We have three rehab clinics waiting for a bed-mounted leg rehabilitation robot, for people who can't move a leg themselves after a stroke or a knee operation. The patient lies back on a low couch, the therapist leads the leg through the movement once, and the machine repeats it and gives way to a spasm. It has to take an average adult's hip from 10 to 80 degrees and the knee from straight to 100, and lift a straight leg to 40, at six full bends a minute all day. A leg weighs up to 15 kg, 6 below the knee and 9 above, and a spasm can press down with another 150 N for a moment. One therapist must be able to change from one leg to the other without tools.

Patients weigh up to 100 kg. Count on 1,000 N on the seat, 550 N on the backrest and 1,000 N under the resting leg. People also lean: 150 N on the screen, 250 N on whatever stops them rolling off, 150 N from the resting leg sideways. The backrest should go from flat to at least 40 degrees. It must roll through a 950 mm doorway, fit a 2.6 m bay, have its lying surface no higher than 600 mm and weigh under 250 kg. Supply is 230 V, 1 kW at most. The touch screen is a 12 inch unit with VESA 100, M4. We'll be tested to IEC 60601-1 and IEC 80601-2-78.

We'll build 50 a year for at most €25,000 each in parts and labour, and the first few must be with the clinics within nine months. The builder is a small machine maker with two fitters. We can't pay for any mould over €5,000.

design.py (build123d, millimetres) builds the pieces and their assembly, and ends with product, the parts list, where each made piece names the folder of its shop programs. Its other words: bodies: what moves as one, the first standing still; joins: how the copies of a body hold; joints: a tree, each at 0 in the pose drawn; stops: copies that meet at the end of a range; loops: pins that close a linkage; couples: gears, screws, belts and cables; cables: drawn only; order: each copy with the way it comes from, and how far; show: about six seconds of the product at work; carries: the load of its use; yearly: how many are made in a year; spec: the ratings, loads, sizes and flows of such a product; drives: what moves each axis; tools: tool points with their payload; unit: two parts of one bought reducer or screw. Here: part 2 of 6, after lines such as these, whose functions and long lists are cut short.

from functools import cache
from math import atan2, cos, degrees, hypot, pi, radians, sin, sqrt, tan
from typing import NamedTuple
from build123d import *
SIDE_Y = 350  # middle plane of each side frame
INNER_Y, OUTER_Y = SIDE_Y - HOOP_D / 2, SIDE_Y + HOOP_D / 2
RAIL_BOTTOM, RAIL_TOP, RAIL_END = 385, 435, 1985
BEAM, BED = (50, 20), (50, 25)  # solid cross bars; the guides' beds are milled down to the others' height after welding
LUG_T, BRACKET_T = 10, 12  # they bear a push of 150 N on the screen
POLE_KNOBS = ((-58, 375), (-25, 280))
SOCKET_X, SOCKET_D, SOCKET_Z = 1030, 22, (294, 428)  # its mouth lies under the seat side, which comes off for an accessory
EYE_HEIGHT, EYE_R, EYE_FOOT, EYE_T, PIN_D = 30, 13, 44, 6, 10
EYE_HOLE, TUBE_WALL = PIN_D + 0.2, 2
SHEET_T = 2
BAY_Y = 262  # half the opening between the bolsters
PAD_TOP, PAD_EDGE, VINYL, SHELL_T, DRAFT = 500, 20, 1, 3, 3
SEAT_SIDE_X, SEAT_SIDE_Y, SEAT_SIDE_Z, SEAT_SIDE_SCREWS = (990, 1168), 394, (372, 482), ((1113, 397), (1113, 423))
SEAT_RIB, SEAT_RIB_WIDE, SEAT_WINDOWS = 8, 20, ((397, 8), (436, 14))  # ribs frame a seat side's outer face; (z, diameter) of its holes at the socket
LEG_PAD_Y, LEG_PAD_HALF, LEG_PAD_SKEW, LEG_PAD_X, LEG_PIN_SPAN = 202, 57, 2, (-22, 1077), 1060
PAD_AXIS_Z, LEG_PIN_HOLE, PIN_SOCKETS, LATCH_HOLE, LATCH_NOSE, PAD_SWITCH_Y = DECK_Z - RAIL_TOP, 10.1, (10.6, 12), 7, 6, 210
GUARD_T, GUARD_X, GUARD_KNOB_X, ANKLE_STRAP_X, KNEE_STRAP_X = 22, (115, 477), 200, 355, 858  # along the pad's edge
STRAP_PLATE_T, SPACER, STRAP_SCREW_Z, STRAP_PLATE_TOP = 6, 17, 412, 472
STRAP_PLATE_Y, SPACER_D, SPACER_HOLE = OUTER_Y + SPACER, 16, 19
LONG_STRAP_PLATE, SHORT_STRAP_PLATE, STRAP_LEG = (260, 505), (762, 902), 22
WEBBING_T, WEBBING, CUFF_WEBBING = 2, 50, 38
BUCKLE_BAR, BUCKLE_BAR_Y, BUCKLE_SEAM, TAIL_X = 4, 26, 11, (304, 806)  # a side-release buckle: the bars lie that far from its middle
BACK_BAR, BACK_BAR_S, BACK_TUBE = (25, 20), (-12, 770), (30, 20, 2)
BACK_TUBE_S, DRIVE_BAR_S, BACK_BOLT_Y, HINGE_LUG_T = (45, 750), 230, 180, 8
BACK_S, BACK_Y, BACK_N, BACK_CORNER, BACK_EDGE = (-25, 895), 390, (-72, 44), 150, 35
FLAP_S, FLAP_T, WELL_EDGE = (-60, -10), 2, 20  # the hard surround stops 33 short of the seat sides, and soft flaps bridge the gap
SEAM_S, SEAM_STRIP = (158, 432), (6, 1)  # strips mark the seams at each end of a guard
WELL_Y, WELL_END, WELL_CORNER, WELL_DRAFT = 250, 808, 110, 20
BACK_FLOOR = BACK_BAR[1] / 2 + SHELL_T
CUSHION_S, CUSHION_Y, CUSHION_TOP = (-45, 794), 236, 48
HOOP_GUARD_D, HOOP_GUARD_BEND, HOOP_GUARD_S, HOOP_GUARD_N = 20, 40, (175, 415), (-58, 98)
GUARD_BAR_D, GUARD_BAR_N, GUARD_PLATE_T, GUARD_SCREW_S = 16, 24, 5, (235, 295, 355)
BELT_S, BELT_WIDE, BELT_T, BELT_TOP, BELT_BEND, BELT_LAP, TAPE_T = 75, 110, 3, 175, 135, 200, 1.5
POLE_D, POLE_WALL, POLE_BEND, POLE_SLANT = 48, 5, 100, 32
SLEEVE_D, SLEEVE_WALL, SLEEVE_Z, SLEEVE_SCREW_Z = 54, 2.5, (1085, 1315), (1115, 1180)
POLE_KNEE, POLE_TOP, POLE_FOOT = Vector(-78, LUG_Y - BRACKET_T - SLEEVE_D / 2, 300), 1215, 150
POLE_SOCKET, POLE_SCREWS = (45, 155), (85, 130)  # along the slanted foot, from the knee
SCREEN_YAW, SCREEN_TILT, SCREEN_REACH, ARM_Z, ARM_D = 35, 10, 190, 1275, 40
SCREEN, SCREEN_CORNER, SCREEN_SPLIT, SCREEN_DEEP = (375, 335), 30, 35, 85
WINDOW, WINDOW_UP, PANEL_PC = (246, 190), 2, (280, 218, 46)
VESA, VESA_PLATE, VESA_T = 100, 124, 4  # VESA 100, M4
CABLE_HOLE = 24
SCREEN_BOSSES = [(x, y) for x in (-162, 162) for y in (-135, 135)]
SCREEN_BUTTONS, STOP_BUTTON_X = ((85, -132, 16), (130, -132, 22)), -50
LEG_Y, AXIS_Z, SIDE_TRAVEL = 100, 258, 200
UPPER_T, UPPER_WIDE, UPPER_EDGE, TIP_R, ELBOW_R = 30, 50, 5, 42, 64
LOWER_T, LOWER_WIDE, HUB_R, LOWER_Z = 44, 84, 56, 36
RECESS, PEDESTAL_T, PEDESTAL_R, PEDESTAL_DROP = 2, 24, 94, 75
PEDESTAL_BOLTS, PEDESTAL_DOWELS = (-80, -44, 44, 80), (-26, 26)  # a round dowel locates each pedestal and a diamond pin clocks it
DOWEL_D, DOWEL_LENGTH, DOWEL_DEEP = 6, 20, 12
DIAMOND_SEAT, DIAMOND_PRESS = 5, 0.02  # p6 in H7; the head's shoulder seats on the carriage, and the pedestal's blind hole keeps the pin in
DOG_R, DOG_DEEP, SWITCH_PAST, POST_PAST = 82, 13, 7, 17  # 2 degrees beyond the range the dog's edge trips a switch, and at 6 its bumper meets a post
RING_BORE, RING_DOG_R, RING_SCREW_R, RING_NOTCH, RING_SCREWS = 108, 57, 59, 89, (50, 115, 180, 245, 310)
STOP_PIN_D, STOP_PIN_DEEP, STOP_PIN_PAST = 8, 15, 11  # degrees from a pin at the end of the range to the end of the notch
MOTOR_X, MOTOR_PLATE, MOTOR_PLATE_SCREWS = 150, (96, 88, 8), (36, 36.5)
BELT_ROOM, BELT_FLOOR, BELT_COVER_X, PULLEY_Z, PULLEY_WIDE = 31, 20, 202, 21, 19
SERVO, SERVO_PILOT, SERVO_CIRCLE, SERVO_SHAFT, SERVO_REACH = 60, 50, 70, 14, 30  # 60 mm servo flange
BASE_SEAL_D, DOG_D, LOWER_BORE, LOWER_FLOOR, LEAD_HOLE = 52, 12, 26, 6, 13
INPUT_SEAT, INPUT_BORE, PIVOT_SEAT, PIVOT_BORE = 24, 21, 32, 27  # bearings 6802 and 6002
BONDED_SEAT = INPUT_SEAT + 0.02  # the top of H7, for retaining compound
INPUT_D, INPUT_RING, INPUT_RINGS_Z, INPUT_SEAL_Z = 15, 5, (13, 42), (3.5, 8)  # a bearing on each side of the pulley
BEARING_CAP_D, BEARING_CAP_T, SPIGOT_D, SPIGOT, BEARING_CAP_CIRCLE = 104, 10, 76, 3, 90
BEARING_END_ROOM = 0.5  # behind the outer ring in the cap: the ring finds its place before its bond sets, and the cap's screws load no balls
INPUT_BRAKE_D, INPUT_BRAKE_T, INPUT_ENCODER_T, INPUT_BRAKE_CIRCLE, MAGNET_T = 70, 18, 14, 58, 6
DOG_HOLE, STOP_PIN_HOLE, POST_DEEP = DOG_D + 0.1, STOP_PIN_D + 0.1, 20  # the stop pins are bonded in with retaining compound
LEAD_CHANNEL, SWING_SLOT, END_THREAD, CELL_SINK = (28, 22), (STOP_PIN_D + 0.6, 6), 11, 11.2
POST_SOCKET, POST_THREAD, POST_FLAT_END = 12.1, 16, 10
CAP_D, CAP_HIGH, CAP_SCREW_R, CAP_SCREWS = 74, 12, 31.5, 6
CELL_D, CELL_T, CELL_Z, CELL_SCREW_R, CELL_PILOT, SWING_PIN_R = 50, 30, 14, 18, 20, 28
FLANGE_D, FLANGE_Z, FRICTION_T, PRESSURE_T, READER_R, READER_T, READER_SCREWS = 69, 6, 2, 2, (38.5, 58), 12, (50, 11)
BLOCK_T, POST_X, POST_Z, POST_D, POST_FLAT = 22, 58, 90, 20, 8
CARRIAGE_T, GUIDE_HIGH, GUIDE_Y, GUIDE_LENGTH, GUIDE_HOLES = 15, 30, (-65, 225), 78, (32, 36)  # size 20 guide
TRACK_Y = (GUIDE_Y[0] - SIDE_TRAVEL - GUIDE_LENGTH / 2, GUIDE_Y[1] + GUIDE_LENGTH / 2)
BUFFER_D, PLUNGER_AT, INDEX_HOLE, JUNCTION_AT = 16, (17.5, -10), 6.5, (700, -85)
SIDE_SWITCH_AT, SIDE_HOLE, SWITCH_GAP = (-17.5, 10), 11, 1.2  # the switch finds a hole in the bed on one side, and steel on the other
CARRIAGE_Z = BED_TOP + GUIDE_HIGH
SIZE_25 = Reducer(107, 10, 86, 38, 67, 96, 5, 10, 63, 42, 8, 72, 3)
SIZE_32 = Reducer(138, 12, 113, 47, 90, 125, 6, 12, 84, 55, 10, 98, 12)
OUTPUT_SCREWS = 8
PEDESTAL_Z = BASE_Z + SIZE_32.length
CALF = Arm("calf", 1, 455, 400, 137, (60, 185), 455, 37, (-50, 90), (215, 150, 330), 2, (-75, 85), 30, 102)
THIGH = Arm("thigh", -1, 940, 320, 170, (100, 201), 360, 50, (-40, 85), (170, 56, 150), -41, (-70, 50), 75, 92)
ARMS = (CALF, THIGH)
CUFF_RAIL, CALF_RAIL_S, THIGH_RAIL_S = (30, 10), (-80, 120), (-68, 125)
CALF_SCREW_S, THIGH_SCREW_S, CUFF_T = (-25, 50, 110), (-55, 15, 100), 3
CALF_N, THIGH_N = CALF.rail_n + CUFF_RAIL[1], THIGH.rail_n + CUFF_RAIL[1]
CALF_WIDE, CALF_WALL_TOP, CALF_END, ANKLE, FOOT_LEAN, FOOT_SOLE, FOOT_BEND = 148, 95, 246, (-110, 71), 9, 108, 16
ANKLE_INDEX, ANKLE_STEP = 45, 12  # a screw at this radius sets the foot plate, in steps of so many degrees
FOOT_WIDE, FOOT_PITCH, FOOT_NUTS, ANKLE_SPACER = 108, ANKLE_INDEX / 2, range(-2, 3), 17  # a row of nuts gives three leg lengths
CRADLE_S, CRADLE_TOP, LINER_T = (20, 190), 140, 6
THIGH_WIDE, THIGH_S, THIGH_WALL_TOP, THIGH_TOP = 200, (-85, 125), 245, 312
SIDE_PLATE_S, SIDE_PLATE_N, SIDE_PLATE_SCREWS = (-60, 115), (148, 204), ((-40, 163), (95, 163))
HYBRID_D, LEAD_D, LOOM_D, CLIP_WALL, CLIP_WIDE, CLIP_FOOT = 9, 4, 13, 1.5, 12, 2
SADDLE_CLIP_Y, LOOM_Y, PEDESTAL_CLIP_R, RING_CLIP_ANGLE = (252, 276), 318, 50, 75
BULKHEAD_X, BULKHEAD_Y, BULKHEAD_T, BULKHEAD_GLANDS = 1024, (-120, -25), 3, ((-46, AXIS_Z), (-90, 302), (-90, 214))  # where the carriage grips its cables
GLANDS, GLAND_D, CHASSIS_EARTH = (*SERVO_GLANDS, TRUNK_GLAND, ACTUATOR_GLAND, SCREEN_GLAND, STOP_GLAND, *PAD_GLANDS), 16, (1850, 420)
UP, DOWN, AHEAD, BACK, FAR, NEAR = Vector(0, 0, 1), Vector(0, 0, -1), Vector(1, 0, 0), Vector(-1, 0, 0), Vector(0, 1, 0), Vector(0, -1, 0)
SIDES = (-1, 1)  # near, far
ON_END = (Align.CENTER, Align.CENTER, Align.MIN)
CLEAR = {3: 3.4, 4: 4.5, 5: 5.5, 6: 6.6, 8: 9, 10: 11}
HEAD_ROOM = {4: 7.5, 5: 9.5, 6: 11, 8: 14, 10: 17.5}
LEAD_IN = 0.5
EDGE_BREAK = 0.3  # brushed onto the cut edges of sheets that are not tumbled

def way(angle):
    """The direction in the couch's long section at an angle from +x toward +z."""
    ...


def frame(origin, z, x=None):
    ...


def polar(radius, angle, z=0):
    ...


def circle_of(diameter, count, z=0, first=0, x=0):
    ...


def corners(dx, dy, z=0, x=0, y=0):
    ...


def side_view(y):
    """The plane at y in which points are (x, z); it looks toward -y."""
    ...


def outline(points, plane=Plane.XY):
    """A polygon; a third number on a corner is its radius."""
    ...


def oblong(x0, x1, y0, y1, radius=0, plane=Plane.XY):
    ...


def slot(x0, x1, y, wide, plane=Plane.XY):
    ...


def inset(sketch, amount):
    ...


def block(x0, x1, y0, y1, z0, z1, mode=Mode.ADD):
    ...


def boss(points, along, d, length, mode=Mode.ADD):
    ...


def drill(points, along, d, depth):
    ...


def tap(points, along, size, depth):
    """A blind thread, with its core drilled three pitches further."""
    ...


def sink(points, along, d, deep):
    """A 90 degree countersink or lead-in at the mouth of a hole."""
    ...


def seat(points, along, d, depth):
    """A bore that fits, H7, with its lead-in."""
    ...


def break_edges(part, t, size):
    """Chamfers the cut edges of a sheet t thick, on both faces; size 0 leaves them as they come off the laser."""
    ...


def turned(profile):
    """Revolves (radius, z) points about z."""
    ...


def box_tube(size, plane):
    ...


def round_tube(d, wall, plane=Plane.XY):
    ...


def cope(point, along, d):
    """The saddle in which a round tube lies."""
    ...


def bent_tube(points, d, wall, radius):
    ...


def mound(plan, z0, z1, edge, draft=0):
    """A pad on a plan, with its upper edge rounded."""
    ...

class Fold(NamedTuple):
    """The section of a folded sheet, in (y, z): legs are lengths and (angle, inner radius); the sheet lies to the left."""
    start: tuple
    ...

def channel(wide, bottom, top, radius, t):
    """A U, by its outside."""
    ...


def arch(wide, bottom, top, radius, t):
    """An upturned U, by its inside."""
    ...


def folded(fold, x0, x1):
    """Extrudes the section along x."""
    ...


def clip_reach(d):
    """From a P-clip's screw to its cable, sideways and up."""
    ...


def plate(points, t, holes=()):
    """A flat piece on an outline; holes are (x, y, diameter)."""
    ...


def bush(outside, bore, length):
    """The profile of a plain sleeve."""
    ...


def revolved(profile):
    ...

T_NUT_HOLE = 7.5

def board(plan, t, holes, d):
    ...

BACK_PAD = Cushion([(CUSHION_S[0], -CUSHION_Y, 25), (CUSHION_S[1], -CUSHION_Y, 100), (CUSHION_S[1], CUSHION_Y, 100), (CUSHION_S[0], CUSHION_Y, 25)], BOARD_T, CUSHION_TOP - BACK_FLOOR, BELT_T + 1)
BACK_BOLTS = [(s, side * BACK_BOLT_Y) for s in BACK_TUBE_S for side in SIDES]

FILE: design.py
@cache
def make_leg_guard():
    """Keeps the resting leg from the arms; the slot is the pad's carrying grip. Two knobs hold it to either edge; z = 0 on them."""
    (x0, x1), near, foot = GUARD_X, side_view(WEBBING_T), -20
    with BuildPart() as part:
        extrude(outline([(x0, foot, 12), (x1, foot, 12), (x1 - 5, 180, 22), (x0 + 7, 206, 22)], near), -GUARD_T)
        extrude(slot(x0 + 127, x0 + 237, 157, 24, near), -GUARD_T, mode=Mode.SUBTRACT)
        fillet([e for f in part.faces().filter_by(Axis.Y) for e in f.outer_wire().edges()], 7)
        for start, end in ((x0 + 18, GUARD_KNOB_X - 20), (GUARD_KNOB_X + 20, ANKLE_STRAP_X - 20), (ANKLE_STRAP_X + 20, x1 - 18)):
            extrude(oblong(start, end, WEBBING_T + 4, WEBBING_T + GUARD_T - 4, 4, Plane.XY.offset(foot)), 150, mode=Mode.SUBTRACT)
        boss([(GUARD_KNOB_X, 0, 0)], FAR, 24, GUARD_T + 2 * WEBBING_T)
        drill([(x, 0, 0) for x in (GUARD_KNOB_X, ANKLE_STRAP_X)], FAR, CLEAR[6], GUARD_T + 2 * WEBBING_T)
    return part.part


def seat_side(side):
    (x0, x1), (z0, z1) = SEAT_SIDE_X, SEAT_SIDE_Z
    inner, outer = side * BAY_Y, side * SEAT_SIDE_Y
    plan = oblong(x0, x1, inner, outer, 14)
    with BuildPart() as part:
        add(mound(oblong(x0, x1, inner, outer + side * SEAT_RIB, 14), z0, z1, 10))
        extrude(oblong(x0 + SEAT_RIB_WIDE, x1 - SEAT_RIB_WIDE, z0 - 10, z1 - SEAT_RIB_WIDE, 6, side_view(outer)), SEAT_RIB, dir=FAR * side, mode=Mode.SUBTRACT)
        add(mound(inset(plan, SHELL_T), z0, z1 - 2 * SHELL_T, 7), mode=Mode.SUBTRACT)
        block(x0, x1, *sorted((inner, side * (OUTER_Y + 1))), z0, RAIL_TOP, Mode.SUBTRACT)
        extrude(slot(x0 + 24, x1 - 24, (inner + outer) / 2, 84, Plane.XY.offset(z1)), -2.5, mode=Mode.SUBTRACT)
        for z, d in SEAT_WINDOWS:
            drill([(SOCKET_X, outer, z)], NEAR * side, d, SHELL_T)
        boss([(x, side * OUTER_Y, z) for x, z in SEAT_SIDE_SCREWS], FAR * side, 24, SEAT_SIDE_Y - OUTER_Y - 1)
        drill([(x, outer, z) for x, z in SEAT_SIDE_SCREWS], NEAR * side, CLEAR[6], SEAT_SIDE_Y - OUTER_Y)
        drill([(x, outer, z) for x, z in SEAT_SIDE_SCREWS], NEAR * side, 18.6, 9.6)
    return part.part


@cache
def make_near_seat_side():
    return seat_side(-1)


@cache
def make_far_seat_side():
    return seat_side(1)


def strap_plate(span):
    """In (x, z), with x = 0 at its middle."""
    half, top, low, foot = (span[1] - span[0]) / 2, STRAP_PLATE_TOP, STRAP_PLATE_TOP - 32, STRAP_SCREW_Z - 11
    inner = half - STRAP_LEG
    with BuildPart() as part:
        extrude(outline([(-half, top, 8), (-half, foot, 8), (-inner, foot, 8), (-inner, low, 4), (inner, low, 4), (inner, foot, 8), (half, foot, 8), (half, top, 8)]), STRAP_PLATE_T)
        extrude(slot(12 - half, half - 12, (top + low) / 2, 11), STRAP_PLATE_T, mode=Mode.SUBTRACT)
        drill([(s * (half - STRAP_LEG / 2), STRAP_SCREW_Z, 0) for s in SIDES], UP, CLEAR[6], STRAP_PLATE_T)
    return part.part


@cache
def make_long_strap_plate():
    return strap_plate(LONG_STRAP_PLATE)


@cache
def make_short_strap_plate():
    return strap_plate(SHORT_STRAP_PLATE)


def threaded(tail):
    """A strap's end goes round its buckle's bar; a pull on the free tail tightens it."""
    return (180, BUCKLE_BAR / 2), tail


def leg_strap(x, radius, slope, to_buckle):
    """Its two lengths: one sewn round the strap plate's bar, and one, seen from the other end, held to the pad's inner edge by a knob."""
    skew, a, first, knee, bar = radians(2 * LEG_PAD_SKEW), radians(slope), 30, STRAP_PLATE_TOP + 1, STRAP_PLATE_TOP - 10.5
    edge = LEG_PAD_Y - LEG_PAD_HALF * cos(skew / 2) - x * sin(skew)
    outer, loop = (edge - STRAP_PLATE_Y - STRAP_PLATE_T) / cos(skew) - WEBBING / 2 * tan(skew), STRAP_PLATE_T + WEBBING * tan(skew)
    run = (-outer - first * (1 - sin(a)) - radius * (1 + sin(a))) / cos(a)
    foot = RAIL_TOP + PAD_AXIS_Z - 18
    rise = knee + first * cos(a) + run * sin(a) - radius * cos(a) - foot
    return (Fold((outer + loop, bar + 8), -90, (8, (-180, loop / 2), knee - bar, (slope - 90, first), to_buckle, *threaded(25)), WEBBING_T),
            Fold((0, foot), 90, (rise, (-90 - slope, radius), run - to_buckle - 2 * BUCKLE_BAR_Y, *threaded(70)), WEBBING_T))


(ANKLE_TAIL, ANKLE_STRAP), (KNEE_TAIL, KNEE_STRAP) = leg_strap(ANKLE_STRAP_X, 42, 23, 25), leg_strap(KNEE_STRAP_X, 85, 41, 75)
TAIL_BAR_Y = 312
STRAP_TAIL = Fold((TAIL_BAR_Y + 25, PAD_TOP + BUCKLE_BAR + 2 * WEBBING_T), 180,  # sewn round the plate's bar
                  (*threaded(25)[::-1], STRAP_PLATE_Y + STRAP_PLATE_T - 26 - TAIL_BAR_Y, (-90, 26), 12.5, (-180, STRAP_PLATE_T / 2), 10.5, (-75, 2), 1), WEBBING_T)


def band(fold, wide):
    with BuildPart() as part:
        folded(fold, -wide / 2, wide / 2)
    return part.part


def strap(fold, wide, z, d):
    """A length of webbing with a hole, at that height, for the screw that anchors it."""
    with BuildPart() as part:
        add(band(fold, wide))
        drill([(0, fold.start[0], z)], NEAR, d, fold.t)
    return part.part


@cache
def make_ankle_strap():
    return strap(ANKLE_STRAP, WEBBING, RAIL_TOP + PAD_AXIS_Z, CLEAR[6])


@cache
def make_knee_strap():
    return strap(KNEE_STRAP, WEBBING, RAIL_TOP + PAD_AXIS_Z, CLEAR[6])


@cache
def make_ankle_tail():
    return band(ANKLE_TAIL, WEBBING)


@cache
def make_knee_tail():
    return band(KNEE_TAIL, WEBBING)


@cache
def make_strap_tail():
    return band(STRAP_TAIL, WEBBING)


# ---- Backrest ----
@cache
def make_back_bar():
    wide, high = BACK_BAR
    with BuildPart() as part:
        block(*BACK_BAR_S, -wide / 2, wide / 2, -high / 2, high / 2)
        drill([(0, -wide / 2, 0)], FAR, PIN_D + 2, wide)
        drill([(s, -wide / 2, 0) for s in GUARD_SCREW_S], FAR, 6, wide)
    return part.part


@cache
def make_back_tube():
    with BuildPart() as part:
        extrude(box_tube(BACK_TUBE, Plane.XZ), SIDE_Y, both=True)
        drill([(0, side * BACK_BOLT_Y, BACK_TUBE[1] / 2) for side in SIDES], DOWN, CLEAR[6], BACK_TUBE[2])
        drill([(0, side * BACK_BOLT_Y, -BACK_TUBE[1] / 2) for side in SIDES], UP, HEAD_ROOM[6], BACK_TUBE[2])
    return part.part


@cache
def make_drive_bar():
    with BuildPart() as part:
        Box(BEAM[0], 2 * SIDE_Y, BEAM[1])
    return part.part


def back_form(skin, below=0):
    """The surround less a skin, run on past its open end."""
    start, low, top, floor = BACK_S[0] - 120, BACK_N[0] - below, BACK_N[1] - skin, BACK_FLOOR - skin
    plan = outline([(start, -BACK_Y, 60), (BACK_S[1], -BACK_Y, BACK_CORNER), (BACK_S[1], BACK_Y, BACK_CORNER), (start, BACK_Y, 60)])
    grow = skin * tan(radians(45 - WELL_DRAFT / 2))
    y, end = WELL_Y + grow, WELL_END + grow
    well = outline([(start + 70, -y, 20), (end, -y, WELL_CORNER + grow), (end, y, WELL_CORNER + grow), (start + 70, y, 20)], Plane.XY.offset(floor))
    shrink = skin - below * tan(radians(DRAFT))
    with BuildPart() as form:
        add(mound(inset(plan, shrink) if shrink else plan, low, top, BACK_EDGE - skin, DRAFT))
        extrude(well, top - floor + 5, taper=-WELL_DRAFT, mode=Mode.SUBTRACT)
        level = form.faces().filter_by(Axis.Z).sort_by(Axis.Z)
        fillet(level[-1].inner_wires()[0].edges(), WELL_EDGE - skin)
        fillet(form.faces().filter_by(Axis.Z).sort_by(Axis.Z)[1].edges(), 8 + skin)
    return form.part


@cache
def make_back_surround():
    with BuildPart() as part:
        add(back_form(0))
        add(back_form(SHELL_T, 2), mode=Mode.SUBTRACT)
        split(bisect_by=Plane.YZ.offset(BACK_S[0]))
        drill([(s, y, BACK_FLOOR) for s, y in BACK_BOLTS], DOWN, CLEAR[8], SHELL_T)
        for side in SIDES:
            drill([(s, side * BACK_Y, 0) for s in GUARD_SCREW_S], NEAR * side, SPACER_HOLE, 10)
    return part.part


def over_rim(t):
    """A strip that lies on the surround's near skirt and top."""
    a, (low, top) = radians(DRAFT), BACK_N
    skirt = (top - low - BACK_EDGE * (1 - sin(a))) / cos(a)
    inner = WELL_Y + (top - BACK_FLOOR) * tan(radians(WELL_DRAFT)) + WELL_EDGE * tan(radians(45 - WELL_DRAFT / 2))
    return Fold((-BACK_Y, low), 90 - DRAFT, (skirt, (DRAFT - 90, BACK_EDGE), BACK_Y - skirt * sin(a) - BACK_EDGE * cos(a) - inner, (WELL_DRAFT - 90, WELL_EDGE), 4), t)


HINGE_FLAP, RIM_SEAM = over_rim(FLAP_T), over_rim(SEAM_STRIP[1])


@cache
def make_hinge_flap():
    """Gives way to a finger between the backrest and a seat side."""
    return band(HINGE_FLAP, FLAP_S[1] - FLAP_S[0])


@cache
def make_seam_strip():
    return band(RIM_SEAM, SEAM_STRIP[0])


def belt_groove():
    return oblong(BELT_S - BELT_WIDE / 2 - 1, BELT_S + BELT_WIDE / 2 + 1, -CUSHION_Y - 12, CUSHION_Y + 12, 10)


@cache
def make_back_board():
    """The pelvic belt passes under it."""
    with BuildPart() as part:
        add(board(BACK_PAD.plan(), BACK_PAD.board_t, BACK_BOLTS, T_NUT_HOLE))
        extrude(belt_groove(), BELT_T, mode=Mode.SUBTRACT)
    return part.part


@cache
def make_back_foam():
    return BACK_PAD.form(BACK_PAD.board_t)


@cache
def make_back_cover():
    return BACK_PAD.cover()


BELT_FLAT, BELT_RISE = CUSHION_Y + BELT_T - BELT_BEND + BELT_LAP / 2, BELT_TOP - BELT_BEND - BACK_FLOOR - 2 * BELT_T
BELT_OUTER = BELT_TOP + 2 * BELT_T + 2 * TAPE_T
PELVIC_BELT = Fold((-BELT_LAP / 2, BELT_TOP), 0, (BELT_FLAT, (-90, BELT_BEND), BELT_RISE, (-90, BELT_T), 2 * CUSHION_Y, (-90, BELT_T), BELT_RISE + BELT_T + 2 * TAPE_T, (-90, BELT_BEND), BELT_FLAT), BELT_T)


@cache
def make_pelvic_belt():
    """One length round the patient and under the back board, whose bolts pass through it.
    Its ends lap on hook-and-loop tape, and let out by 120 for an abdomen 210 deep."""
    with BuildPart() as part:
        add(band(PELVIC_BELT, BELT_WIDE))
        drill([(s - BELT_S, y, BACK_FLOOR) for s, y in BACK_BOLTS[:2]], UP, CLEAR[8], BELT_T)
    return part.part


@cache
def make_belt_tape():
    with BuildPart() as part:
        Box(BELT_WIDE - 10, BELT_LAP - 10, TAPE_T, align=ON_END)
    return part.part


GUARD_PATH = [(HOOP_GUARD_S[i], 0, HOOP_GUARD_N[j]) for i, j in ((0, 0), (0, 1), (1, 1), (1, 0))]
GUARD_HALF = (HOOP_GUARD_S[1] - HOOP_GUARD_S[0]) / 2


@cache
def make_guard_hoop():
    with BuildPart() as part:
        bent_tube(GUARD_PATH, HOOP_GUARD_D, TUBE_WALL, HOOP_GUARD_BEND)
    return part.part


@cache
def make_guard_bar():
    with BuildPart() as part:
        extrude(round_tube(GUARD_BAR_D, TUBE_WALL, Plane.YZ), GUARD_HALF - 8, both=True)
        for side in SIDES:
            cope((side * GUARD_HALF, 0, 0), UP, HOOP_GUARD_D)
    return part.part


@cache
def make_guard_plate():
    (s0, s1), low = HOOP_GUARD_S, HOOP_GUARD_N[0]
    return plate([(s0 - 5, low, 4), (s1 + 5, low, 4), (s1 + 5, 24, 4), (s0 - 5, 24, 4)], GUARD_PLATE_T, [(s, 0, CLEAR[6]) for s in GUARD_SCREW_S])


# ---- Pole and screen ----
POLE_DOWN = way(POLE_SLANT - 90)
POLE_FRONT = way(POLE_SLANT + 180)
POLE_PATH = [(0, 0, POLE_TOP - POLE_KNEE.Z), (0, 0, 0), tuple(POLE_DOWN * POLE_FOOT)]
SCREEN_WAY = Vector(polar(1, SCREEN_YAW - 90))
SCREEN_RIGHT = Vector(polar(1, SCREEN_YAW))
SCREEN_OUT = SCREEN_WAY * cos(radians(SCREEN_TILT)) + UP * sin(radians(SCREEN_TILT))
ARM_LENGTH = SCREEN_REACH - SCREEN_DEEP - VESA_T
ARM_START = 19


@cache
def make_pole():
    """Its origin is at the knee."""
    with BuildPart() as part:
        bent_tube(POLE_PATH, POLE_D, POLE_WALL, POLE_BEND)
        drill([POLE_DOWN * s + POLE_FRONT * POLE_D / 2 for s in POLE_SCREWS], -POLE_FRONT, 5, POLE_D / 4)
        drill([UP * (z - POLE_KNEE.Z) - SCREEN_WAY * POLE_D / 2 for z in SLEEVE_SCREW_Z], SCREEN_WAY, 5, POLE_D / 4)
    return part.part


@cache
def make_pole_socket():
    with BuildPart() as part:
        extrude(round_tube(SLEEVE_D, SLEEVE_WALL, Plane.XY.offset(POLE_SOCKET[0])), POLE_SOCKET[1] - POLE_SOCKET[0])
        drill([(SLEEVE_D / 2, 0, s) for s in POLE_SCREWS], BACK, CLEAR[5], POLE_D / 4)
    return part.part


@cache
def make_pole_bracket():
    return plate([(-74, 391, 12), (-42, 391, 12), (-42, 330, 20), (-8, 296, 20), (24, 180, 10), (-8, 160, 10), (-74, 270, 30)], BRACKET_T, [(x, z, 8) for x, z in POLE_KNOBS])


@cache
def make_screen_sleeve():
    """Its origin is where the arm's axis crosses it; the arm points along +x."""
    with BuildPart() as part:
        extrude(round_tube(SLEEVE_D, SLEEVE_WALL, Plane.XY.offset(SLEEVE_Z[0] - ARM_Z)), SLEEVE_Z[1] - SLEEVE_Z[0])
        drill([(-SLEEVE_D / 2, 0, z - ARM_Z) for z in SLEEVE_SCREW_Z], AHEAD, CLEAR[5], POLE_D / 4)
        drill([(0, 0, 0)], way(SCREEN_TILT), CABLE_HOLE, SLEEVE_D)
    return part.part


@cache
def make_screen_arm():
    with BuildPart() as part:
        extrude(round_tube(ARM_D, TUBE_WALL, Plane.YZ.offset(ARM_START)), ARM_LENGTH - ARM_START)
        cope((0, 0, 0), way(90 - SCREEN_TILT), SLEEVE_D)
    return part.part


@cache
def make_screen_plate():
    shape = [(x, y, 12) for x, y, _ in circle_of(VESA_PLATE * sqrt(2), 4, first=45)]
    return plate(shape, VESA_T, [(0, 0, CABLE_HOLE), *((x, y, CLEAR[4]) for x, y, _ in corners(VESA, VESA))])


def screen_plan():
    return oblong(-SCREEN[0] / 2, SCREEN[0] / 2, -SCREEN[1] / 2, SCREEN[1] / 2, SCREEN_CORNER)


@cache
def make_screen_front():
    """z = 0 on its face."""
    wide, high = WINDOW
    with BuildPart() as part:
        add(mound(screen_plan(), -SCREEN_SPLIT, 0, 14))
        add(mound(inset(screen_plan(), SHELL_T), -SCREEN_SPLIT, -6, 10), mode=Mode.SUBTRACT)
        extrude(oblong(-wide / 2 - 14, wide / 2 + 14, WINDOW_UP - high / 2 - 12, WINDOW_UP + high / 2 + 12, 8), -2.5, mode=Mode.SUBTRACT)
        extrude(oblong(-wide / 2, wide / 2, WINDOW_UP - high / 2, WINDOW_UP + high / 2, 2), -6, mode=Mode.SUBTRACT)
        extrude(oblong(-150, 150, 118, 150, 6), -2.5, mode=Mode.SUBTRACT)
        for y in (126, 142):
            extrude(slot(-120, 142, y, 6), -6, mode=Mode.SUBTRACT)
        for x, y, d in SCREEN_BUTTONS:
            drill([(x, y, 0)], DOWN, d + 0.3, 6)
        boss([(x, y, -SCREEN_SPLIT) for x, y in SCREEN_BOSSES], UP, 11, SCREEN_SPLIT - 5)
        drill([(x, y, -SCREEN_SPLIT) for x, y in SCREEN_BOSSES], UP, 3.2, 18)
    return part.part


@cache
def make_screen_back():
    """z = 0 on the seam; +z is the screen's back."""
    deep = SCREEN_DEEP - SCREEN_SPLIT
    stand = SCREEN_SPLIT - 6 - PANEL_PC[2]
    with BuildPart() as part:
        add(mound(screen_plan(), 0, deep, 14))
        add(mound(inset(screen_plan(), SHELL_T), 0, deep - SHELL_T, 11), mode=Mode.SUBTRACT)
        boss(corners(VESA, VESA, -stand), UP, 16, deep + stand - 1)
        drill(corners(VESA, VESA, deep), DOWN, CLEAR[4], deep)
        boss([(x, y, 0) for x, y in SCREEN_BOSSES], UP, 15, deep - 1)
        drill([(x, y, deep) for x, y in SCREEN_BOSSES], DOWN, 9.5, deep - 4)
        drill([(x, y, deep) for x, y in SCREEN_BOSSES], DOWN, 4.6, deep)
        drill([(0, 0, deep)], DOWN, CABLE_HOLE, SHELL_T)
        drill([(-STOP_BUTTON_X, SCREEN[1] / 2, 18)], NEAR, 22.3, SHELL_T)  # 22 mm push-button hole
        for y in (-120, -108, -96):
            extrude(slot(-100, 100, y, 5, Plane.XY.offset(deep)), -SHELL_T, mode=Mode.SUBTRACT)
    return part.part


# ---- Carriage and base joints ----
def stack_y(arm, z):
    return LEG_Y + arm.side * (z - POST_Z)


def on_pedestal(arm, angle):
    """The pedestal's own angle for a direction of the lower link."""
    return -angle if arm.side > 0 else angle - 180


def switch_angles(arm):
    return [on_pedestal(arm, a + s * SWITCH_PAST) for a, s in zip(arm.lower_range, SIDES)]


def post_angles(arm):
    return [on_pedestal(arm, a + s * POST_PAST) for a, s in zip(arm.lower_range, SIDES)]


def pedestal_y(arm):
    return stack_y(arm, PEDESTAL_Z + PEDESTAL_T / 2)


GUIDE_SCREWS = [p[:2] for arm in ARMS for y in GUIDE_Y for p in corners(*GUIDE_HOLES, 0, arm.base_x, y)]
JUNCTION_SCREWS = [(JUNCTION_AT[0] + s * 65, JUNCTION_AT[1]) for s in SIDES]
LEAD_CLIP_X, SADDLE_CLIP_X = 32, THIGH.base_x + 30
CABLE_SCREWS = [(SADDLE_CLIP_X, y - clip_reach(HYBRID_D)[0]) for y in SADDLE_CLIP_Y]
BULKHEAD_SCREWS = [(BULKHEAD_X - 22, y - side * 15) for y, side in zip(BULKHEAD_Y, SIDES)]
LEAD_SCREWS = [(arm.base_x + LEAD_CLIP_X, stack_y(arm, LOWER_Z / 2) - clip_reach(LEAD_D)[0]) for arm in ARMS]


@cache
def make_carriage():
    """Two saddles joined by a spine that keeps clear of both arms"""
    with BuildPart() as part:
        with BuildSketch() as plan:
            add(oblong(CALF.base_x, THIGH.base_x, -120, -50))
            add(oblong(THIGH.base_x, BULKHEAD_X, *BULKHEAD_Y))
            for arm in ARMS:
                add(oblong(arm.base_x - 40, arm.base_x + 40, -120, TRACK_Y[1] + 24))
                add(oblong(arm.base_x - PEDESTAL_R, arm.base_x + PEDESTAL_R, pedestal_y(arm) - 20, pedestal_y(arm) + 20))
            fillet(plan.vertices(), 10)
        extrude(amount=CARRIAGE_T)
        drill([(x, y, 0) for x, y in GUIDE_SCREWS], UP, CLEAR[5], CARRIAGE_T)
        drill([(arm.base_x + x, pedestal_y(arm), 0) for arm in ARMS for x in PEDESTAL_BOLTS], UP, CLEAR[8], CARRIAGE_T)
        for x, d in zip(PEDESTAL_DOWELS, (DOWEL_D, DIAMOND_SEAT)):
            drill([(arm.base_x + x, pedestal_y(arm), 0) for arm in ARMS], UP, d, CARRIAGE_T)
        drill([(CALF.base_x + PLUNGER_AT[0], PLUNGER_AT[1], 0)], UP, 12, CARRIAGE_T)
        drill([(CALF.base_x + SIDE_SWITCH_AT[0], SIDE_SWITCH_AT[1], 0)], UP, 8, CARRIAGE_T)
        drill([(x, y, 0) for x, y in (*JUNCTION_SCREWS, *BULKHEAD_SCREWS, *CABLE_SCREWS, *LEAD_SCREWS)], UP, 4, CARRIAGE_T)
    return part.part


BULKHEAD = Fold((BULKHEAD_X - 34, 0), 0, (34 - 2 * BULKHEAD_T, (90, BULKHEAD_T), 132), BULKHEAD_T)


@cache
def make_cable_bracket():
    """Its y runs along the couch, and z = 0 on the carriage"""
    with BuildPart() as part:
        folded(BULKHEAD, -BULKHEAD_Y[1], -BULKHEAD_Y[0])
        drill([(-y, x, 0) for x, y in BULKHEAD_SCREWS], UP, CLEAR[4], BULKHEAD_T)
        drill([(-y, BULKHEAD_X, z - CARRIAGE_Z - CARRIAGE_T) for y, z in BULKHEAD_GLANDS], NEAR, GLAND_D + 0.3, BULKHEAD_T)
    return part.part


@cache
def make_pedestal():
    """Serves either arm: +y is down, the reducer sits on z = 0 and the servo behind"""
    r, t, unit, centre = PEDESTAL_R, PEDESTAL_T, SIZE_32, [(0, 0, 0)]
    with BuildPart() as part:
        extrude(outline([(-r, PEDESTAL_DROP, 6), (-r, -r, r - 4), (r, -r, r - 4), (r, PEDESTAL_DROP, 6)]), t)
        seat(centre, UP, unit.pilot, 3.5)
        seat([(0, 0, 3.5)], UP, BASE_SEAL_D, 7)
        seat([(0, 0, t)], DOWN, SERVO_PILOT, t)
        drill(circle_of(unit.circle, unit.screws), UP, unit.screw, t)
        tap(circle_of(SERVO_CIRCLE, 4, t, 45), DOWN, 5, 12)
        tap([(0, -PEDESTAL_CLIP_R, t)], DOWN, 4, 10)
        drill([polar(DOG_R, a) for arm in ARMS for a in switch_angles(arm)], UP, 8, t)
        drill([polar(DOG_R, a) for arm in ARMS for a in post_angles(arm)], UP, DOG_HOLE, POST_DEEP)
        tap([(x, PEDESTAL_DROP, t / 2) for x in PEDESTAL_BOLTS], NEAR, 8, 17)
        drill([(x, PEDESTAL_DROP, t / 2) for x in PEDESTAL_DOWELS], NEAR, DOWEL_D, 11)
    return part.part


# ---- Lower links and elbow drives ----
def lower_plan(arm):
    with BuildSketch() as plan:
        Circle(HUB_R)
        with Locations((arm.lower / 2, 0)):
            Rectangle(arm.lower, LOWER_WIDE)
        with Locations((arm.lower, 0)):
            Circle(ELBOW_R)
        fillet([v for v in plan.vertices() if abs(abs(v.Y) - LOWER_WIDE / 2) < 0.01], 30)
    return plan.sketch


def belt_cover_screws(arm, z):
    return [(x, s * y, z) for x, y in ((BELT_COVER_X + 14, 36), (arm.lower - 62, 37)) for s in SIDES]


def plate_screws(z):
    return corners(2 * MOTOR_PLATE_SCREWS[0], 2 * MOTOR_PLATE_SCREWS[1], z, MOTOR_X)


LEAD_FROM_ELBOW, LEAD_Y = 95, 21  # where the load cell's lead enters and leaves a lower link's floor; between them it lies under the belt


def lead_holes(arm):
    return [Vector(x, arm.side * LEAD_Y, 0) for x in (arm.lower - LEAD_FROM_ELBOW, MOTOR_X)]


def belt_rooms(arm):
    """The belt's channel, and its deep part short of the bearing seat."""
    return [slot(MOTOR_X - 34, arm.lower + end, 0, 2 * BELT_ROOM, Plane.XY.offset(LOWER_T)) for end in (BELT_ROOM, -68)]


def lower_link(arm):
    """A channel for the belt; z = 0 faces the upper link"""
    t, end = LOWER_T, arm.lower
    with BuildPart() as part:
        extrude(lower_plan(arm), t)
        for room, floor in zip(belt_rooms(arm), (BELT_FLOOR, LOWER_FLOOR)):
            extrude(room, floor - t, mode=Mode.SUBTRACT)
        seat([(0, 0, t)], DOWN, SIZE_32.output, RECESS)
        drill([(0, 0, 0)], UP, LOWER_BORE, t)
        drill(circle_of(SIZE_32.output_circle, OUTPUT_SCREWS), UP, CLEAR[10], t)
        drill(circle_of(SIZE_32.output_circle, OUTPUT_SCREWS), UP, HEAD_ROOM[10], 11)
        drill([(DOG_R, 0, t)], DOWN, DOG_HOLE, DOG_DEEP)
        tap(plate_screws(t), DOWN, 5, 12)
        tap(belt_cover_screws(arm, t), DOWN, 4, 9)
        seat([(end, 0, 0)], UP, SIZE_25.pilot, 3.5)
        seat([(end, 0, INPUT_SEAL_Z[0])], UP, INPUT_SEAT, INPUT_SEAL_Z[1] - INPUT_SEAL_Z[0])
        seat([(end, 0, BELT_FLOOR)], DOWN, BONDED_SEAT, BELT_FLOOR - INPUT_RINGS_Z[0])
        seat([(end, 0, t)], DOWN, SPIGOT_D, SPIGOT + 0.5)
        tap(circle_of(BEARING_CAP_CIRCLE, 3, t, x=end), DOWN, 5, 11)
        drill([(end, 0, 0)], UP, INPUT_BORE, BELT_FLOOR)
        tap(circle_of(SIZE_25.circle, SIZE_25.screws, x=end), UP, SIZE_25.screw, 12)
        tap([Vector(polar(RING_SCREW_R, a)) + AHEAD * end for a in RING_SCREWS], UP, 4, 10)
        drill(lead_holes(arm), UP, LEAD_HOLE, LOWER_FLOOR)
    return part.part


@cache
def make_calf_lower_link():
    return lower_link(CALF)


@cache
def make_thigh_lower_link():
    return lower_link(THIGH)


def belt_cover(arm):
    with BuildPart() as part:
        extrude(lower_plan(arm), SHEET_T)
        split(bisect_by=Plane.YZ.offset(BELT_COVER_X))
        split(bisect_by=Plane.YZ.offset(arm.lower - SPIGOT_D / 2), keep=Keep.BOTTOM)
        drill([(arm.lower, 0, 0)], UP, BEARING_CAP_D + 1, SHEET_T)
        drill(belt_cover_screws(arm, 0), UP, CLEAR[4], SHEET_T)
    return part.part


@cache
def make_calf_belt_cover():
    return belt_cover(CALF)


@cache
def make_thigh_belt_cover():
    return belt_cover(THIGH)


@cache
def make_motor_plate():
    """Slides on its slots to tension the belt"""
    long, wide, t = MOTOR_PLATE
    with BuildPart() as part:
        extrude(oblong(-long / 2, long / 2, -wide / 2, wide / 2, 5), t)
        seat([(0, 0, t)], DOWN, SERVO_PILOT, t)
        drill(circle_of(SERVO_CIRCLE, 4, 0, 45), UP, 5, t)
        for x, y, _ in plate_screws(0):
            extrude(slot(x - MOTOR_X - 6, x - MOTOR_X + 6, y, CLEAR[5]), t, mode=Mode.SUBTRACT)
    return part.part


BEARING_CAP_TOP, BEARING_CAP_FLOOR = LOWER_T + BEARING_CAP_T, INPUT_RINGS_Z[1] + INPUT_RING + BEARING_END_ROOM
BEARING_CAP = [(INPUT_BORE / 2, BEARING_CAP_TOP), (INPUT_BORE / 2, BEARING_CAP_FLOOR), (BONDED_SEAT / 2, BEARING_CAP_FLOOR), (BONDED_SEAT / 2, LOWER_T - SPIGOT + LEAD_IN),
               (BONDED_SEAT / 2 + LEAD_IN, LOWER_T - SPIGOT), (SPIGOT_D / 2 - 0.02, LOWER_T - SPIGOT), (SPIGOT_D / 2 - 0.02, LOWER_T), (BEARING_CAP_D / 2, LOWER_T),
               (BEARING_CAP_D / 2, BEARING_CAP_TOP - 1), (BEARING_CAP_D / 2 - 1, BEARING_CAP_TOP)]


def brake_screws(z):
    return circle_of(INPUT_BRAKE_CIRCLE, 3, z, 60)


@cache
def make_bearing_cap():
    """Holds the input shaft's outer bearing and carries the elbow's brake; z as in the lower link"""
    with BuildPart() as part:
        turned(BEARING_CAP)
        drill(circle_of(BEARING_CAP_CIRCLE, 3, LOWER_T), UP, CLEAR[5], BEARING_CAP_T)
        drill(brake_screws(LOWER_T - SPIGOT), UP, 4, SPIGOT + BEARING_CAP_T)
    return part.part


RING_HIGH, RING_NOTCH_DEEP, RING_GRIP, RING_CLIP_Z = LOWER_Z - 1, 6.5, 17, 8  # the notch is too low for a finger
STOP_RING = bush(2 * ELBOW_R, RING_BORE, RING_HIGH)


@cache
def make_stop_ring():
    """Covers the elbow's reducer; the upper link's two pins run in its notch. z = 0 on the lower link."""
    with BuildPart() as part:
        turned(STOP_RING)
        notch = [(0, 0), *(polar(2 * ELBOW_R, a)[:2] for a in (-RING_NOTCH, 0, RING_NOTCH))]
        extrude(outline(notch, Plane.XY.offset(RING_HIGH)), -RING_NOTCH_DEEP, mode=Mode.SUBTRACT)
        drill([polar(RING_SCREW_R, a, RING_HIGH) for a in RING_SCREWS], DOWN, CLEAR[4], RING_HIGH)
        drill([polar(RING_SCREW_R, a, RING_HIGH) for a in RING_SCREWS], DOWN, HEAD_ROOM[4], RING_HIGH - RING_GRIP)
        for side in SIDES:
            drill([polar(RING_BORE / 2 - 1, side * RING_CLIP_ANGLE, RING_CLIP_Z)], Vector(polar(1, side * RING_CLIP_ANGLE)), 4, ELBOW_R - RING_BORE / 2 + 1)
    return part.part


KEY, KEY_LENGTH, KEY_SEAT = 5, 12, 4  # DIN 6885 A 5 x 5; on a 14 shaft the keyway's floor lies 4 from the axis
BRAKE_HUB_Z = (INPUT_RINGS_Z[1] + INPUT_RING, BEARING_CAP_TOP + INPUT_BRAKE_T - 2)
INPUT_ENDS = (-11.5, BRAKE_HUB_Z[1] + MAGNET_T - 0.5)
INPUT_KEYS = ((-4.5, KEY_SEAT), (30.5, KEY_SEAT + 0.5), (62, KEY_SEAT + 0.5))  # for the wave generator, the pulley and the brake
COLLAR_Z = INPUT_RINGS_Z[0] + INPUT_RING

INPUT_SHAFT = [(0, -11.5), (6.49, -11.5), (6.99, -11), (6.99, 3), (7.5, 4), (7.5, COLLAR_Z), (8.75, COLLAR_Z), (8.75, PULLEY_Z), (7.5, PULLEY_Z), (7.5, INPUT_ENDS[1] - 0.5), (7, INPUT_ENDS[1]), (0, INPUT_ENDS[1])]


def key_plan(z, x):
    return slot(z - KEY_LENGTH / 2, z + KEY_LENGTH / 2, 0, KEY, Plane(origin=(x, 0, 0), x_dir=UP, z_dir=AHEAD))


@cache
def make_input_shaft():
    """Carries the elbow's wave generator, pulley, brake hub and encoder magnet; z as in the lower link"""
    with BuildPart() as part:
        turned(INPUT_SHAFT)
        for z, floor in INPUT_KEYS:
            extrude(key_plan(z, floor), KEY, mode=Mode.SUBTRACT)
        tap([(0, 0, INPUT_ENDS[0])], UP, 5, END_THREAD)
        tap([(0, 0, INPUT_ENDS[1])], DOWN, 5, END_THREAD)
    return part.part


# ---- Upper links and cuff pivots ----
def post_angle(arm):
    """The way in which the clamp block points from the cuff's pivot."""
    return arm.cuff_angle + (180 if arm.side > 0 else 0)


def stop_pins(arm, z):
    """One for each end of the elbow's range."""
    return [polar(RING_DOG_R, arm.side * (arm.upper_angle - arm.lower_angle + end - s * (RING_NOTCH - STOP_PIN_PAST)), z) for end, s in zip(arm.elbow_range, SIDES)]


def spine(arm, start=0, end=0):
    """The upper link's middle line, shortened at its ends."""
    with BuildLine() as line:
        FilletPolyline((0, 0), arm.knee[:2], (arm.upper, 0), radius=arm.knee[2])
    whole = line.wire()
    return whole.trim(start / whole.length, 1 - end / whole.length) if start else whole


def along_spine(arm, distance, z):
    """A point on the middle line; a negative distance counts from the tip."""
    line = spine(arm)
    return line.position_at(distance / line.length % 1) + UP * z


def channel_clip(arm):
    """On the floor of the lead's channel, with x toward the elbow."""
    return frame(spine(arm).position_at(CHANNEL_CLIP) + DOWN * LEAD_CHANNEL[1], UP, -spine(arm).tangent_at(CHANNEL_CLIP))


def ribbon(arm, wide, start=0, end=0):
    with BuildSketch() as sketch:
        with BuildLine():
            add(spine(arm, start, end))
            offset(amount=wide / 2)
        make_face()
    return sketch.sketch


COVER_SCREWS, COVER_LEADS, CHANNEL_CLIP = (88, -72), (112, -96), 0.5
SWING_PIN_ANGLE, CAP_FIRST = 45, 22.5


def at_tip(arm):
    """On the cuff's pivot, with x back along the link."""
    return Pos(arm.upper, 0, 0) * Rot(0, 0, degrees(atan2(arm.knee[1], arm.knee[0] - arm.upper)))


def reader_screws(z):
    return [(READER_SCREWS[0], side * READER_SCREWS[1], z) for side in SIDES]


def lead_channel(arm):
    return ribbon(arm, LEAD_CHANNEL[0], COVER_LEADS[0], -COVER_LEADS[1])


def swing_slot(arm):
    """Its ends stop the cuff."""
    start, end = sorted(arm.side * (arm.upper_angle - post_angle(arm) - turn) + SWING_PIN_ANGLE for turn in arm.swing)
    play = degrees((SWING_SLOT[0] - STOP_PIN_D) / 2 / SWING_PIN_R)
    with BuildSketch() as sketch:
        with Locations((arm.upper, 0)):
            SlotArc(Edge.make_circle(SWING_PIN_R, start_angle=start + play, end_angle=end - play), SWING_SLOT[0])
    return sketch.sketch


def upper_link(arm):
    """A curved channel for the load cell's lead, from the elbow's flange to the cuff's bearings."""
    t, end = UPPER_T, arm.upper
    with BuildPart() as part:
        with BuildSketch() as plan:
            add(ribbon(arm, UPPER_WIDE))
            Circle(ELBOW_R)
            with Locations((end, 0)):
                Circle(TIP_R)
            fillet([v for v in plan.vertices() if any(abs(hypot(v.X - x, v.Y) - r) < 0.01 and along_spine(arm, d, 0).sub(Vector(v)).length < 30 for x, r, d in ((0, ELBOW_R, 59), (end, TIP_R, -34)))], 15)
        extrude(amount=-t)
        fillet(part.faces().sort_by(Axis.Z)[0].edges(), UPPER_EDGE)
        extrude(lead_channel(arm), -LEAD_CHANNEL[1], mode=Mode.SUBTRACT)
        drill([channel_clip(arm).position], DOWN, CLEAR[4], t)
        tap([*(along_spine(arm, d, 0) for d in COVER_SCREWS), *((at_tip(arm) * Pos(p)).position for p in reader_screws(0))], DOWN, 4, 9)
        seat([(0, 0, 0)], DOWN, SIZE_25.output, RECESS)
        drill(circle_of(SIZE_25.output_circle, OUTPUT_SCREWS, -t), UP, CLEAR[8], t)
        drill(circle_of(SIZE_25.output_circle, OUTPUT_SCREWS, -t), UP, HEAD_ROOM[8], 10)
        drill(stop_pins(arm, 0), DOWN, STOP_PIN_HOLE, STOP_PIN_DEEP)
        seat([(end, 0, -t)], UP, PIVOT_SEAT, t - 3)
        drill([(end, 0, -t)], UP, PIVOT_BORE, t)
        for x in (0, end):
            tap(circle_of(2 * CAP_SCREW_R, CAP_SCREWS, -t, CAP_FIRST, x), UP, 4, 11)
        extrude(swing_slot(arm), SWING_SLOT[1], dir=DOWN, mode=Mode.SUBTRACT)
    return part.part


@cache
def make_calf_upper_link():
    return upper_link(CALF)


@cache
def make_thigh_upper_link():
    return upper_link(THIGH)


def link_cover(arm, edge):
    with BuildPart() as part:
        extrude(ribbon(arm, 38, COVER_SCREWS[0] + 10, 10 - COVER_SCREWS[1]), SHEET_T)
        break_edges(part, SHEET_T, edge)
        drill([along_spine(arm, d, 0) for d in COVER_SCREWS], UP, CLEAR[4], SHEET_T)
        drill([along_spine(arm, d, 0) for d in COVER_LEADS], UP, LEAD_HOLE, SHEET_T)
    return part.part


@cache
def make_calf_link_cover(edge=EDGE_BREAK):
    return link_cover(CALF, edge)


@cache
def make_thigh_link_cover(edge=EDGE_BREAK):
    return link_cover(THIGH, edge)


JOINT_CAP = [(0, 7), (13.5, 7), (13.5, 0), (CAP_D / 2, 0), (CAP_D / 2, CAP_HIGH - 3), (CAP_D / 2 - 3, CAP_HIGH), (0, CAP_HIGH)]


@cache
def make_joint_cap():
    """At the cuff's pivot it also holds the outer rings."""
    with BuildPart() as part:
        turned(JOINT_CAP)
        drill(circle_of(2 * CAP_SCREW_R, CAP_SCREWS, CAP_HIGH), DOWN, CLEAR[4], CAP_HIGH)
        drill(circle_of(2 * CAP_SCREW_R, CAP_SCREWS, CAP_HIGH), DOWN, HEAD_ROOM[4], 5)
    return part.part


CUFF_SHAFT = [(0, -29.5), (7, -29.5), (7.5, -29), (7.5, -3), (9.5, -3), (9.5, FLANGE_Z), (FLANGE_D / 2, FLANGE_Z), (FLANGE_D / 2, CELL_Z), (9.98, CELL_Z), (9.98, CELL_Z + 1.5), (9.48, CELL_Z + 2), (0, CELL_Z + 2)]
INNER_SPACER, OUTER_SPACER = bush(19, 15.1, 9), bush(31.9, 27, 9)


@cache
def make_cuff_shaft():
    """Its flange carries the load cell"""
    with BuildPart() as part:
        turned(CUFF_SHAFT)
        tap([(0, 0, CUFF_SHAFT[0][1])], UP, 5, END_THREAD)
        drill(circle_of(2 * CELL_SCREW_R, 4, FLANGE_Z), UP, CLEAR[5], CELL_Z)
        sink(circle_of(2 * CELL_SCREW_R, 4, FLANGE_Z), UP, CELL_SINK, 3)
        drill([polar(SWING_PIN_R, SWING_PIN_ANGLE, FLANGE_Z)], UP, STOP_PIN_HOLE, CELL_Z)
    return part.part


@cache
def make_pressure_washer():
    """Carries the friction ring; the swing pin turns it with the shaft, and a wave spring presses it on the link"""
    with BuildPart() as part:
        turned(bush(FLANGE_D, 19.4, PRESSURE_T))
        drill([polar(SWING_PIN_R, SWING_PIN_ANGLE)], UP, STOP_PIN_D + 0.4, PRESSURE_T)
    return part.part


@cache
def make_inner_spacer():
    return revolved(INNER_SPACER)


@cache
def make_outer_spacer():
    return revolved(OUTER_SPACER)


BLOCK_Z, BLOCK_HALF, BLOCK_GRIP, BOSS_HALF = CELL_Z + CELL_T, 26, 16, 17
BOSS_TOP, KNOB_CLEAR = POST_Z - BLOCK_Z + 21, 20


@cache
def make_clamp_block():
    """z = 0 on the load cell. Only the post's boss reaches the leg's plane, so the two blocks pass each other under a bent knee."""
    start, end = POST_X - BOSS_HALF, POST_X + BOSS_HALF
    with BuildPart() as part:
        extrude(outline([(-BLOCK_HALF, -BLOCK_HALF, 25), (14, -BLOCK_HALF, 20), (start - 8, -BOSS_HALF, 15), (end, -BOSS_HALF, 6),
                         (end, BOSS_HALF, 6), (start - 8, BOSS_HALF, 15), (14, BLOCK_HALF, 20), (-BLOCK_HALF, BLOCK_HALF, 25)]), BOSS_TOP)
        block(-BLOCK_HALF, start, -BLOCK_HALF, BLOCK_HALF, BLOCK_T, BOSS_TOP, Mode.SUBTRACT)
        seat([(0, 0, 0)], UP, CELL_PILOT, 2.5)
        drill(circle_of(2 * CELL_SCREW_R, 4, BLOCK_T), DOWN, CLEAR[5], BLOCK_T)
        drill(circle_of(2 * CELL_SCREW_R, 4, BLOCK_T), DOWN, HEAD_ROOM[5], BLOCK_T - BLOCK_GRIP)
        drill([(POST_X, 0, 0)], UP, 8, BOSS_TOP)
        drill([(POST_X, 0, 0)], UP, CLEAR[8], KNOB_CLEAR)
        drill([(POST_X, -BOSS_HALF, POST_Z - BLOCK_Z)], FAR, POST_D, 2 * BOSS_HALF)
        for side in SIDES:
            sink([(POST_X, side * BOSS_HALF, POST_Z - BLOCK_Z)], NEAR * side, POST_D + 2 * LEAD_IN, LEAD_IN)
    return part.part


# ---- Cuffs ----
def post_profile(arm):
    return [(0, -arm.post), (9, -arm.post), (9.98, 1 - arm.post), (9.98, 0), (5.95, 0), (5.95, 4.5), (5.45, 5), (0, 5)]


def cuff_post(arm):
    """z = 0 under the rail; the knob bears on the flat, whose shoulders keep a loosened post in its block."""
    with BuildPart() as part:
        turned(post_profile(arm))
        block(-POST_D, POST_D, -POST_D, -POST_FLAT, POST_FLAT_END - arm.post, -POST_FLAT_END, Mode.SUBTRACT)
        if arm is CALF:
            tap([(0, 0, -arm.post)], UP, 8, POST_THREAD)
    return part.part


@cache
def make_cuff_post():
    return cuff_post(CALF)


@cache
def make_short_cuff_post():
    """It ends flush with its block, where the calf's knob passes"""
    return cuff_post(THIGH)


def cuff_rail(span, screws, post):
    wide, high = CUFF_RAIL
    with BuildPart() as part:
        block(*span, -wide / 2, wide / 2, 0, high)
        drill([(s, 0, 0) for s in screws], UP, 5, high)
        drill([(post, 0, 0)], UP, POST_SOCKET, high)
    return part.part


@cache
def make_calf_rail():
    return cuff_rail(CALF_RAIL_S, CALF_SCREW_S, -POST_X)


@cache
def make_thigh_rail():
    return cuff_rail(THIGH_RAIL_S, THIGH_SCREW_S, POST_X)


CALF_FRAME = channel(CALF_WIDE, CALF_N, CALF_WALL_TOP, 4, CUFF_T)
CRADLE = channel(CALF_WIDE - 2 * CUFF_T, CALF_N + CUFF_T, CRADLE_TOP, 50, CUFF_T)
CALF_LINER = channel(CALF_WIDE - 4 * CUFF_T, CALF_N + 2 * CUFF_T, CRADLE_TOP + 5, 44, LINER_T)  # it takes a calf of 390 girth
SHIN_TOP, SHIN_BEND, STRAP_SCREW_N, FOOT_SCREW_Z = 174, 30, 66, 30 - FOOT_SOLE
SHIN_PAD = arch(CALF_WIDE - 4 * CUFF_T - 2 * LINER_T, CRADLE_TOP + 5, SHIN_TOP - LINER_T, 18, LINER_T)
FOOT_PLATE = channel(FOOT_WIDE, -FOOT_SOLE - SHEET_T, ANKLE_INDEX + 10, FOOT_BEND, SHEET_T)
HEEL_CUP, HEEL_CUP_LONG = channel(FOOT_WIDE - 2 * SHEET_T, -52, 25, 40, CUFF_T), 36
THIGH_SHELL = channel(THIGH_WIDE, THIGH_N, THIGH_WALL_TOP, 57, CUFF_T)
THIGH_LINER = channel(THIGH_WIDE - 2 * CUFF_T, THIGH_N + CUFF_T, THIGH_WALL_TOP + 20, 51, LINER_T)
THIGH_PAD = arch(THIGH_WIDE - 2 * CUFF_T - 4 * LINER_T, 225, THIGH_TOP - LINER_T, 52, LINER_T)
THIGH_STRAP_S, CALF_STRAP_S, SHIN_STRAP_S, FOOT_STRAP_X = [s for s, _ in SIDE_PLATE_SCREWS], 100, -30, 165


def half_strap(wide, screw, top, radius):
    """One of the two like lengths of a cuff's strap: from its screw on one wall up to the buckle."""
    bottom = screw - 12
    return Fold((-wide / 2, bottom), 90, (top - bottom - radius, (-90, radius), wide / 2 - radius - BUCKLE_BAR_Y, *threaded(32)), WEBBING_T)


CALF_STRAP, SHIN_STRAP = half_strap(CALF_WIDE, STRAP_SCREW_N, SHIN_TOP, SHIN_BEND), half_strap(CALF_WIDE, STRAP_SCREW_N, 152, 44)
FOOT_STRAP, THIGH_STRAP = half_strap(FOOT_WIDE, FOOT_SCREW_Z, 66 - FOOT_SOLE, 22), half_strap(THIGH_WIDE, SIDE_PLATE_SCREWS[0][1], THIGH_TOP, 55)
INDEX_HOLES = [Vector(ANKLE[0], 0, ANKLE[1]) + way(FOOT_LEAN + k * ANKLE_STEP) * ANKLE_INDEX for k in (-1, 0, 1)]
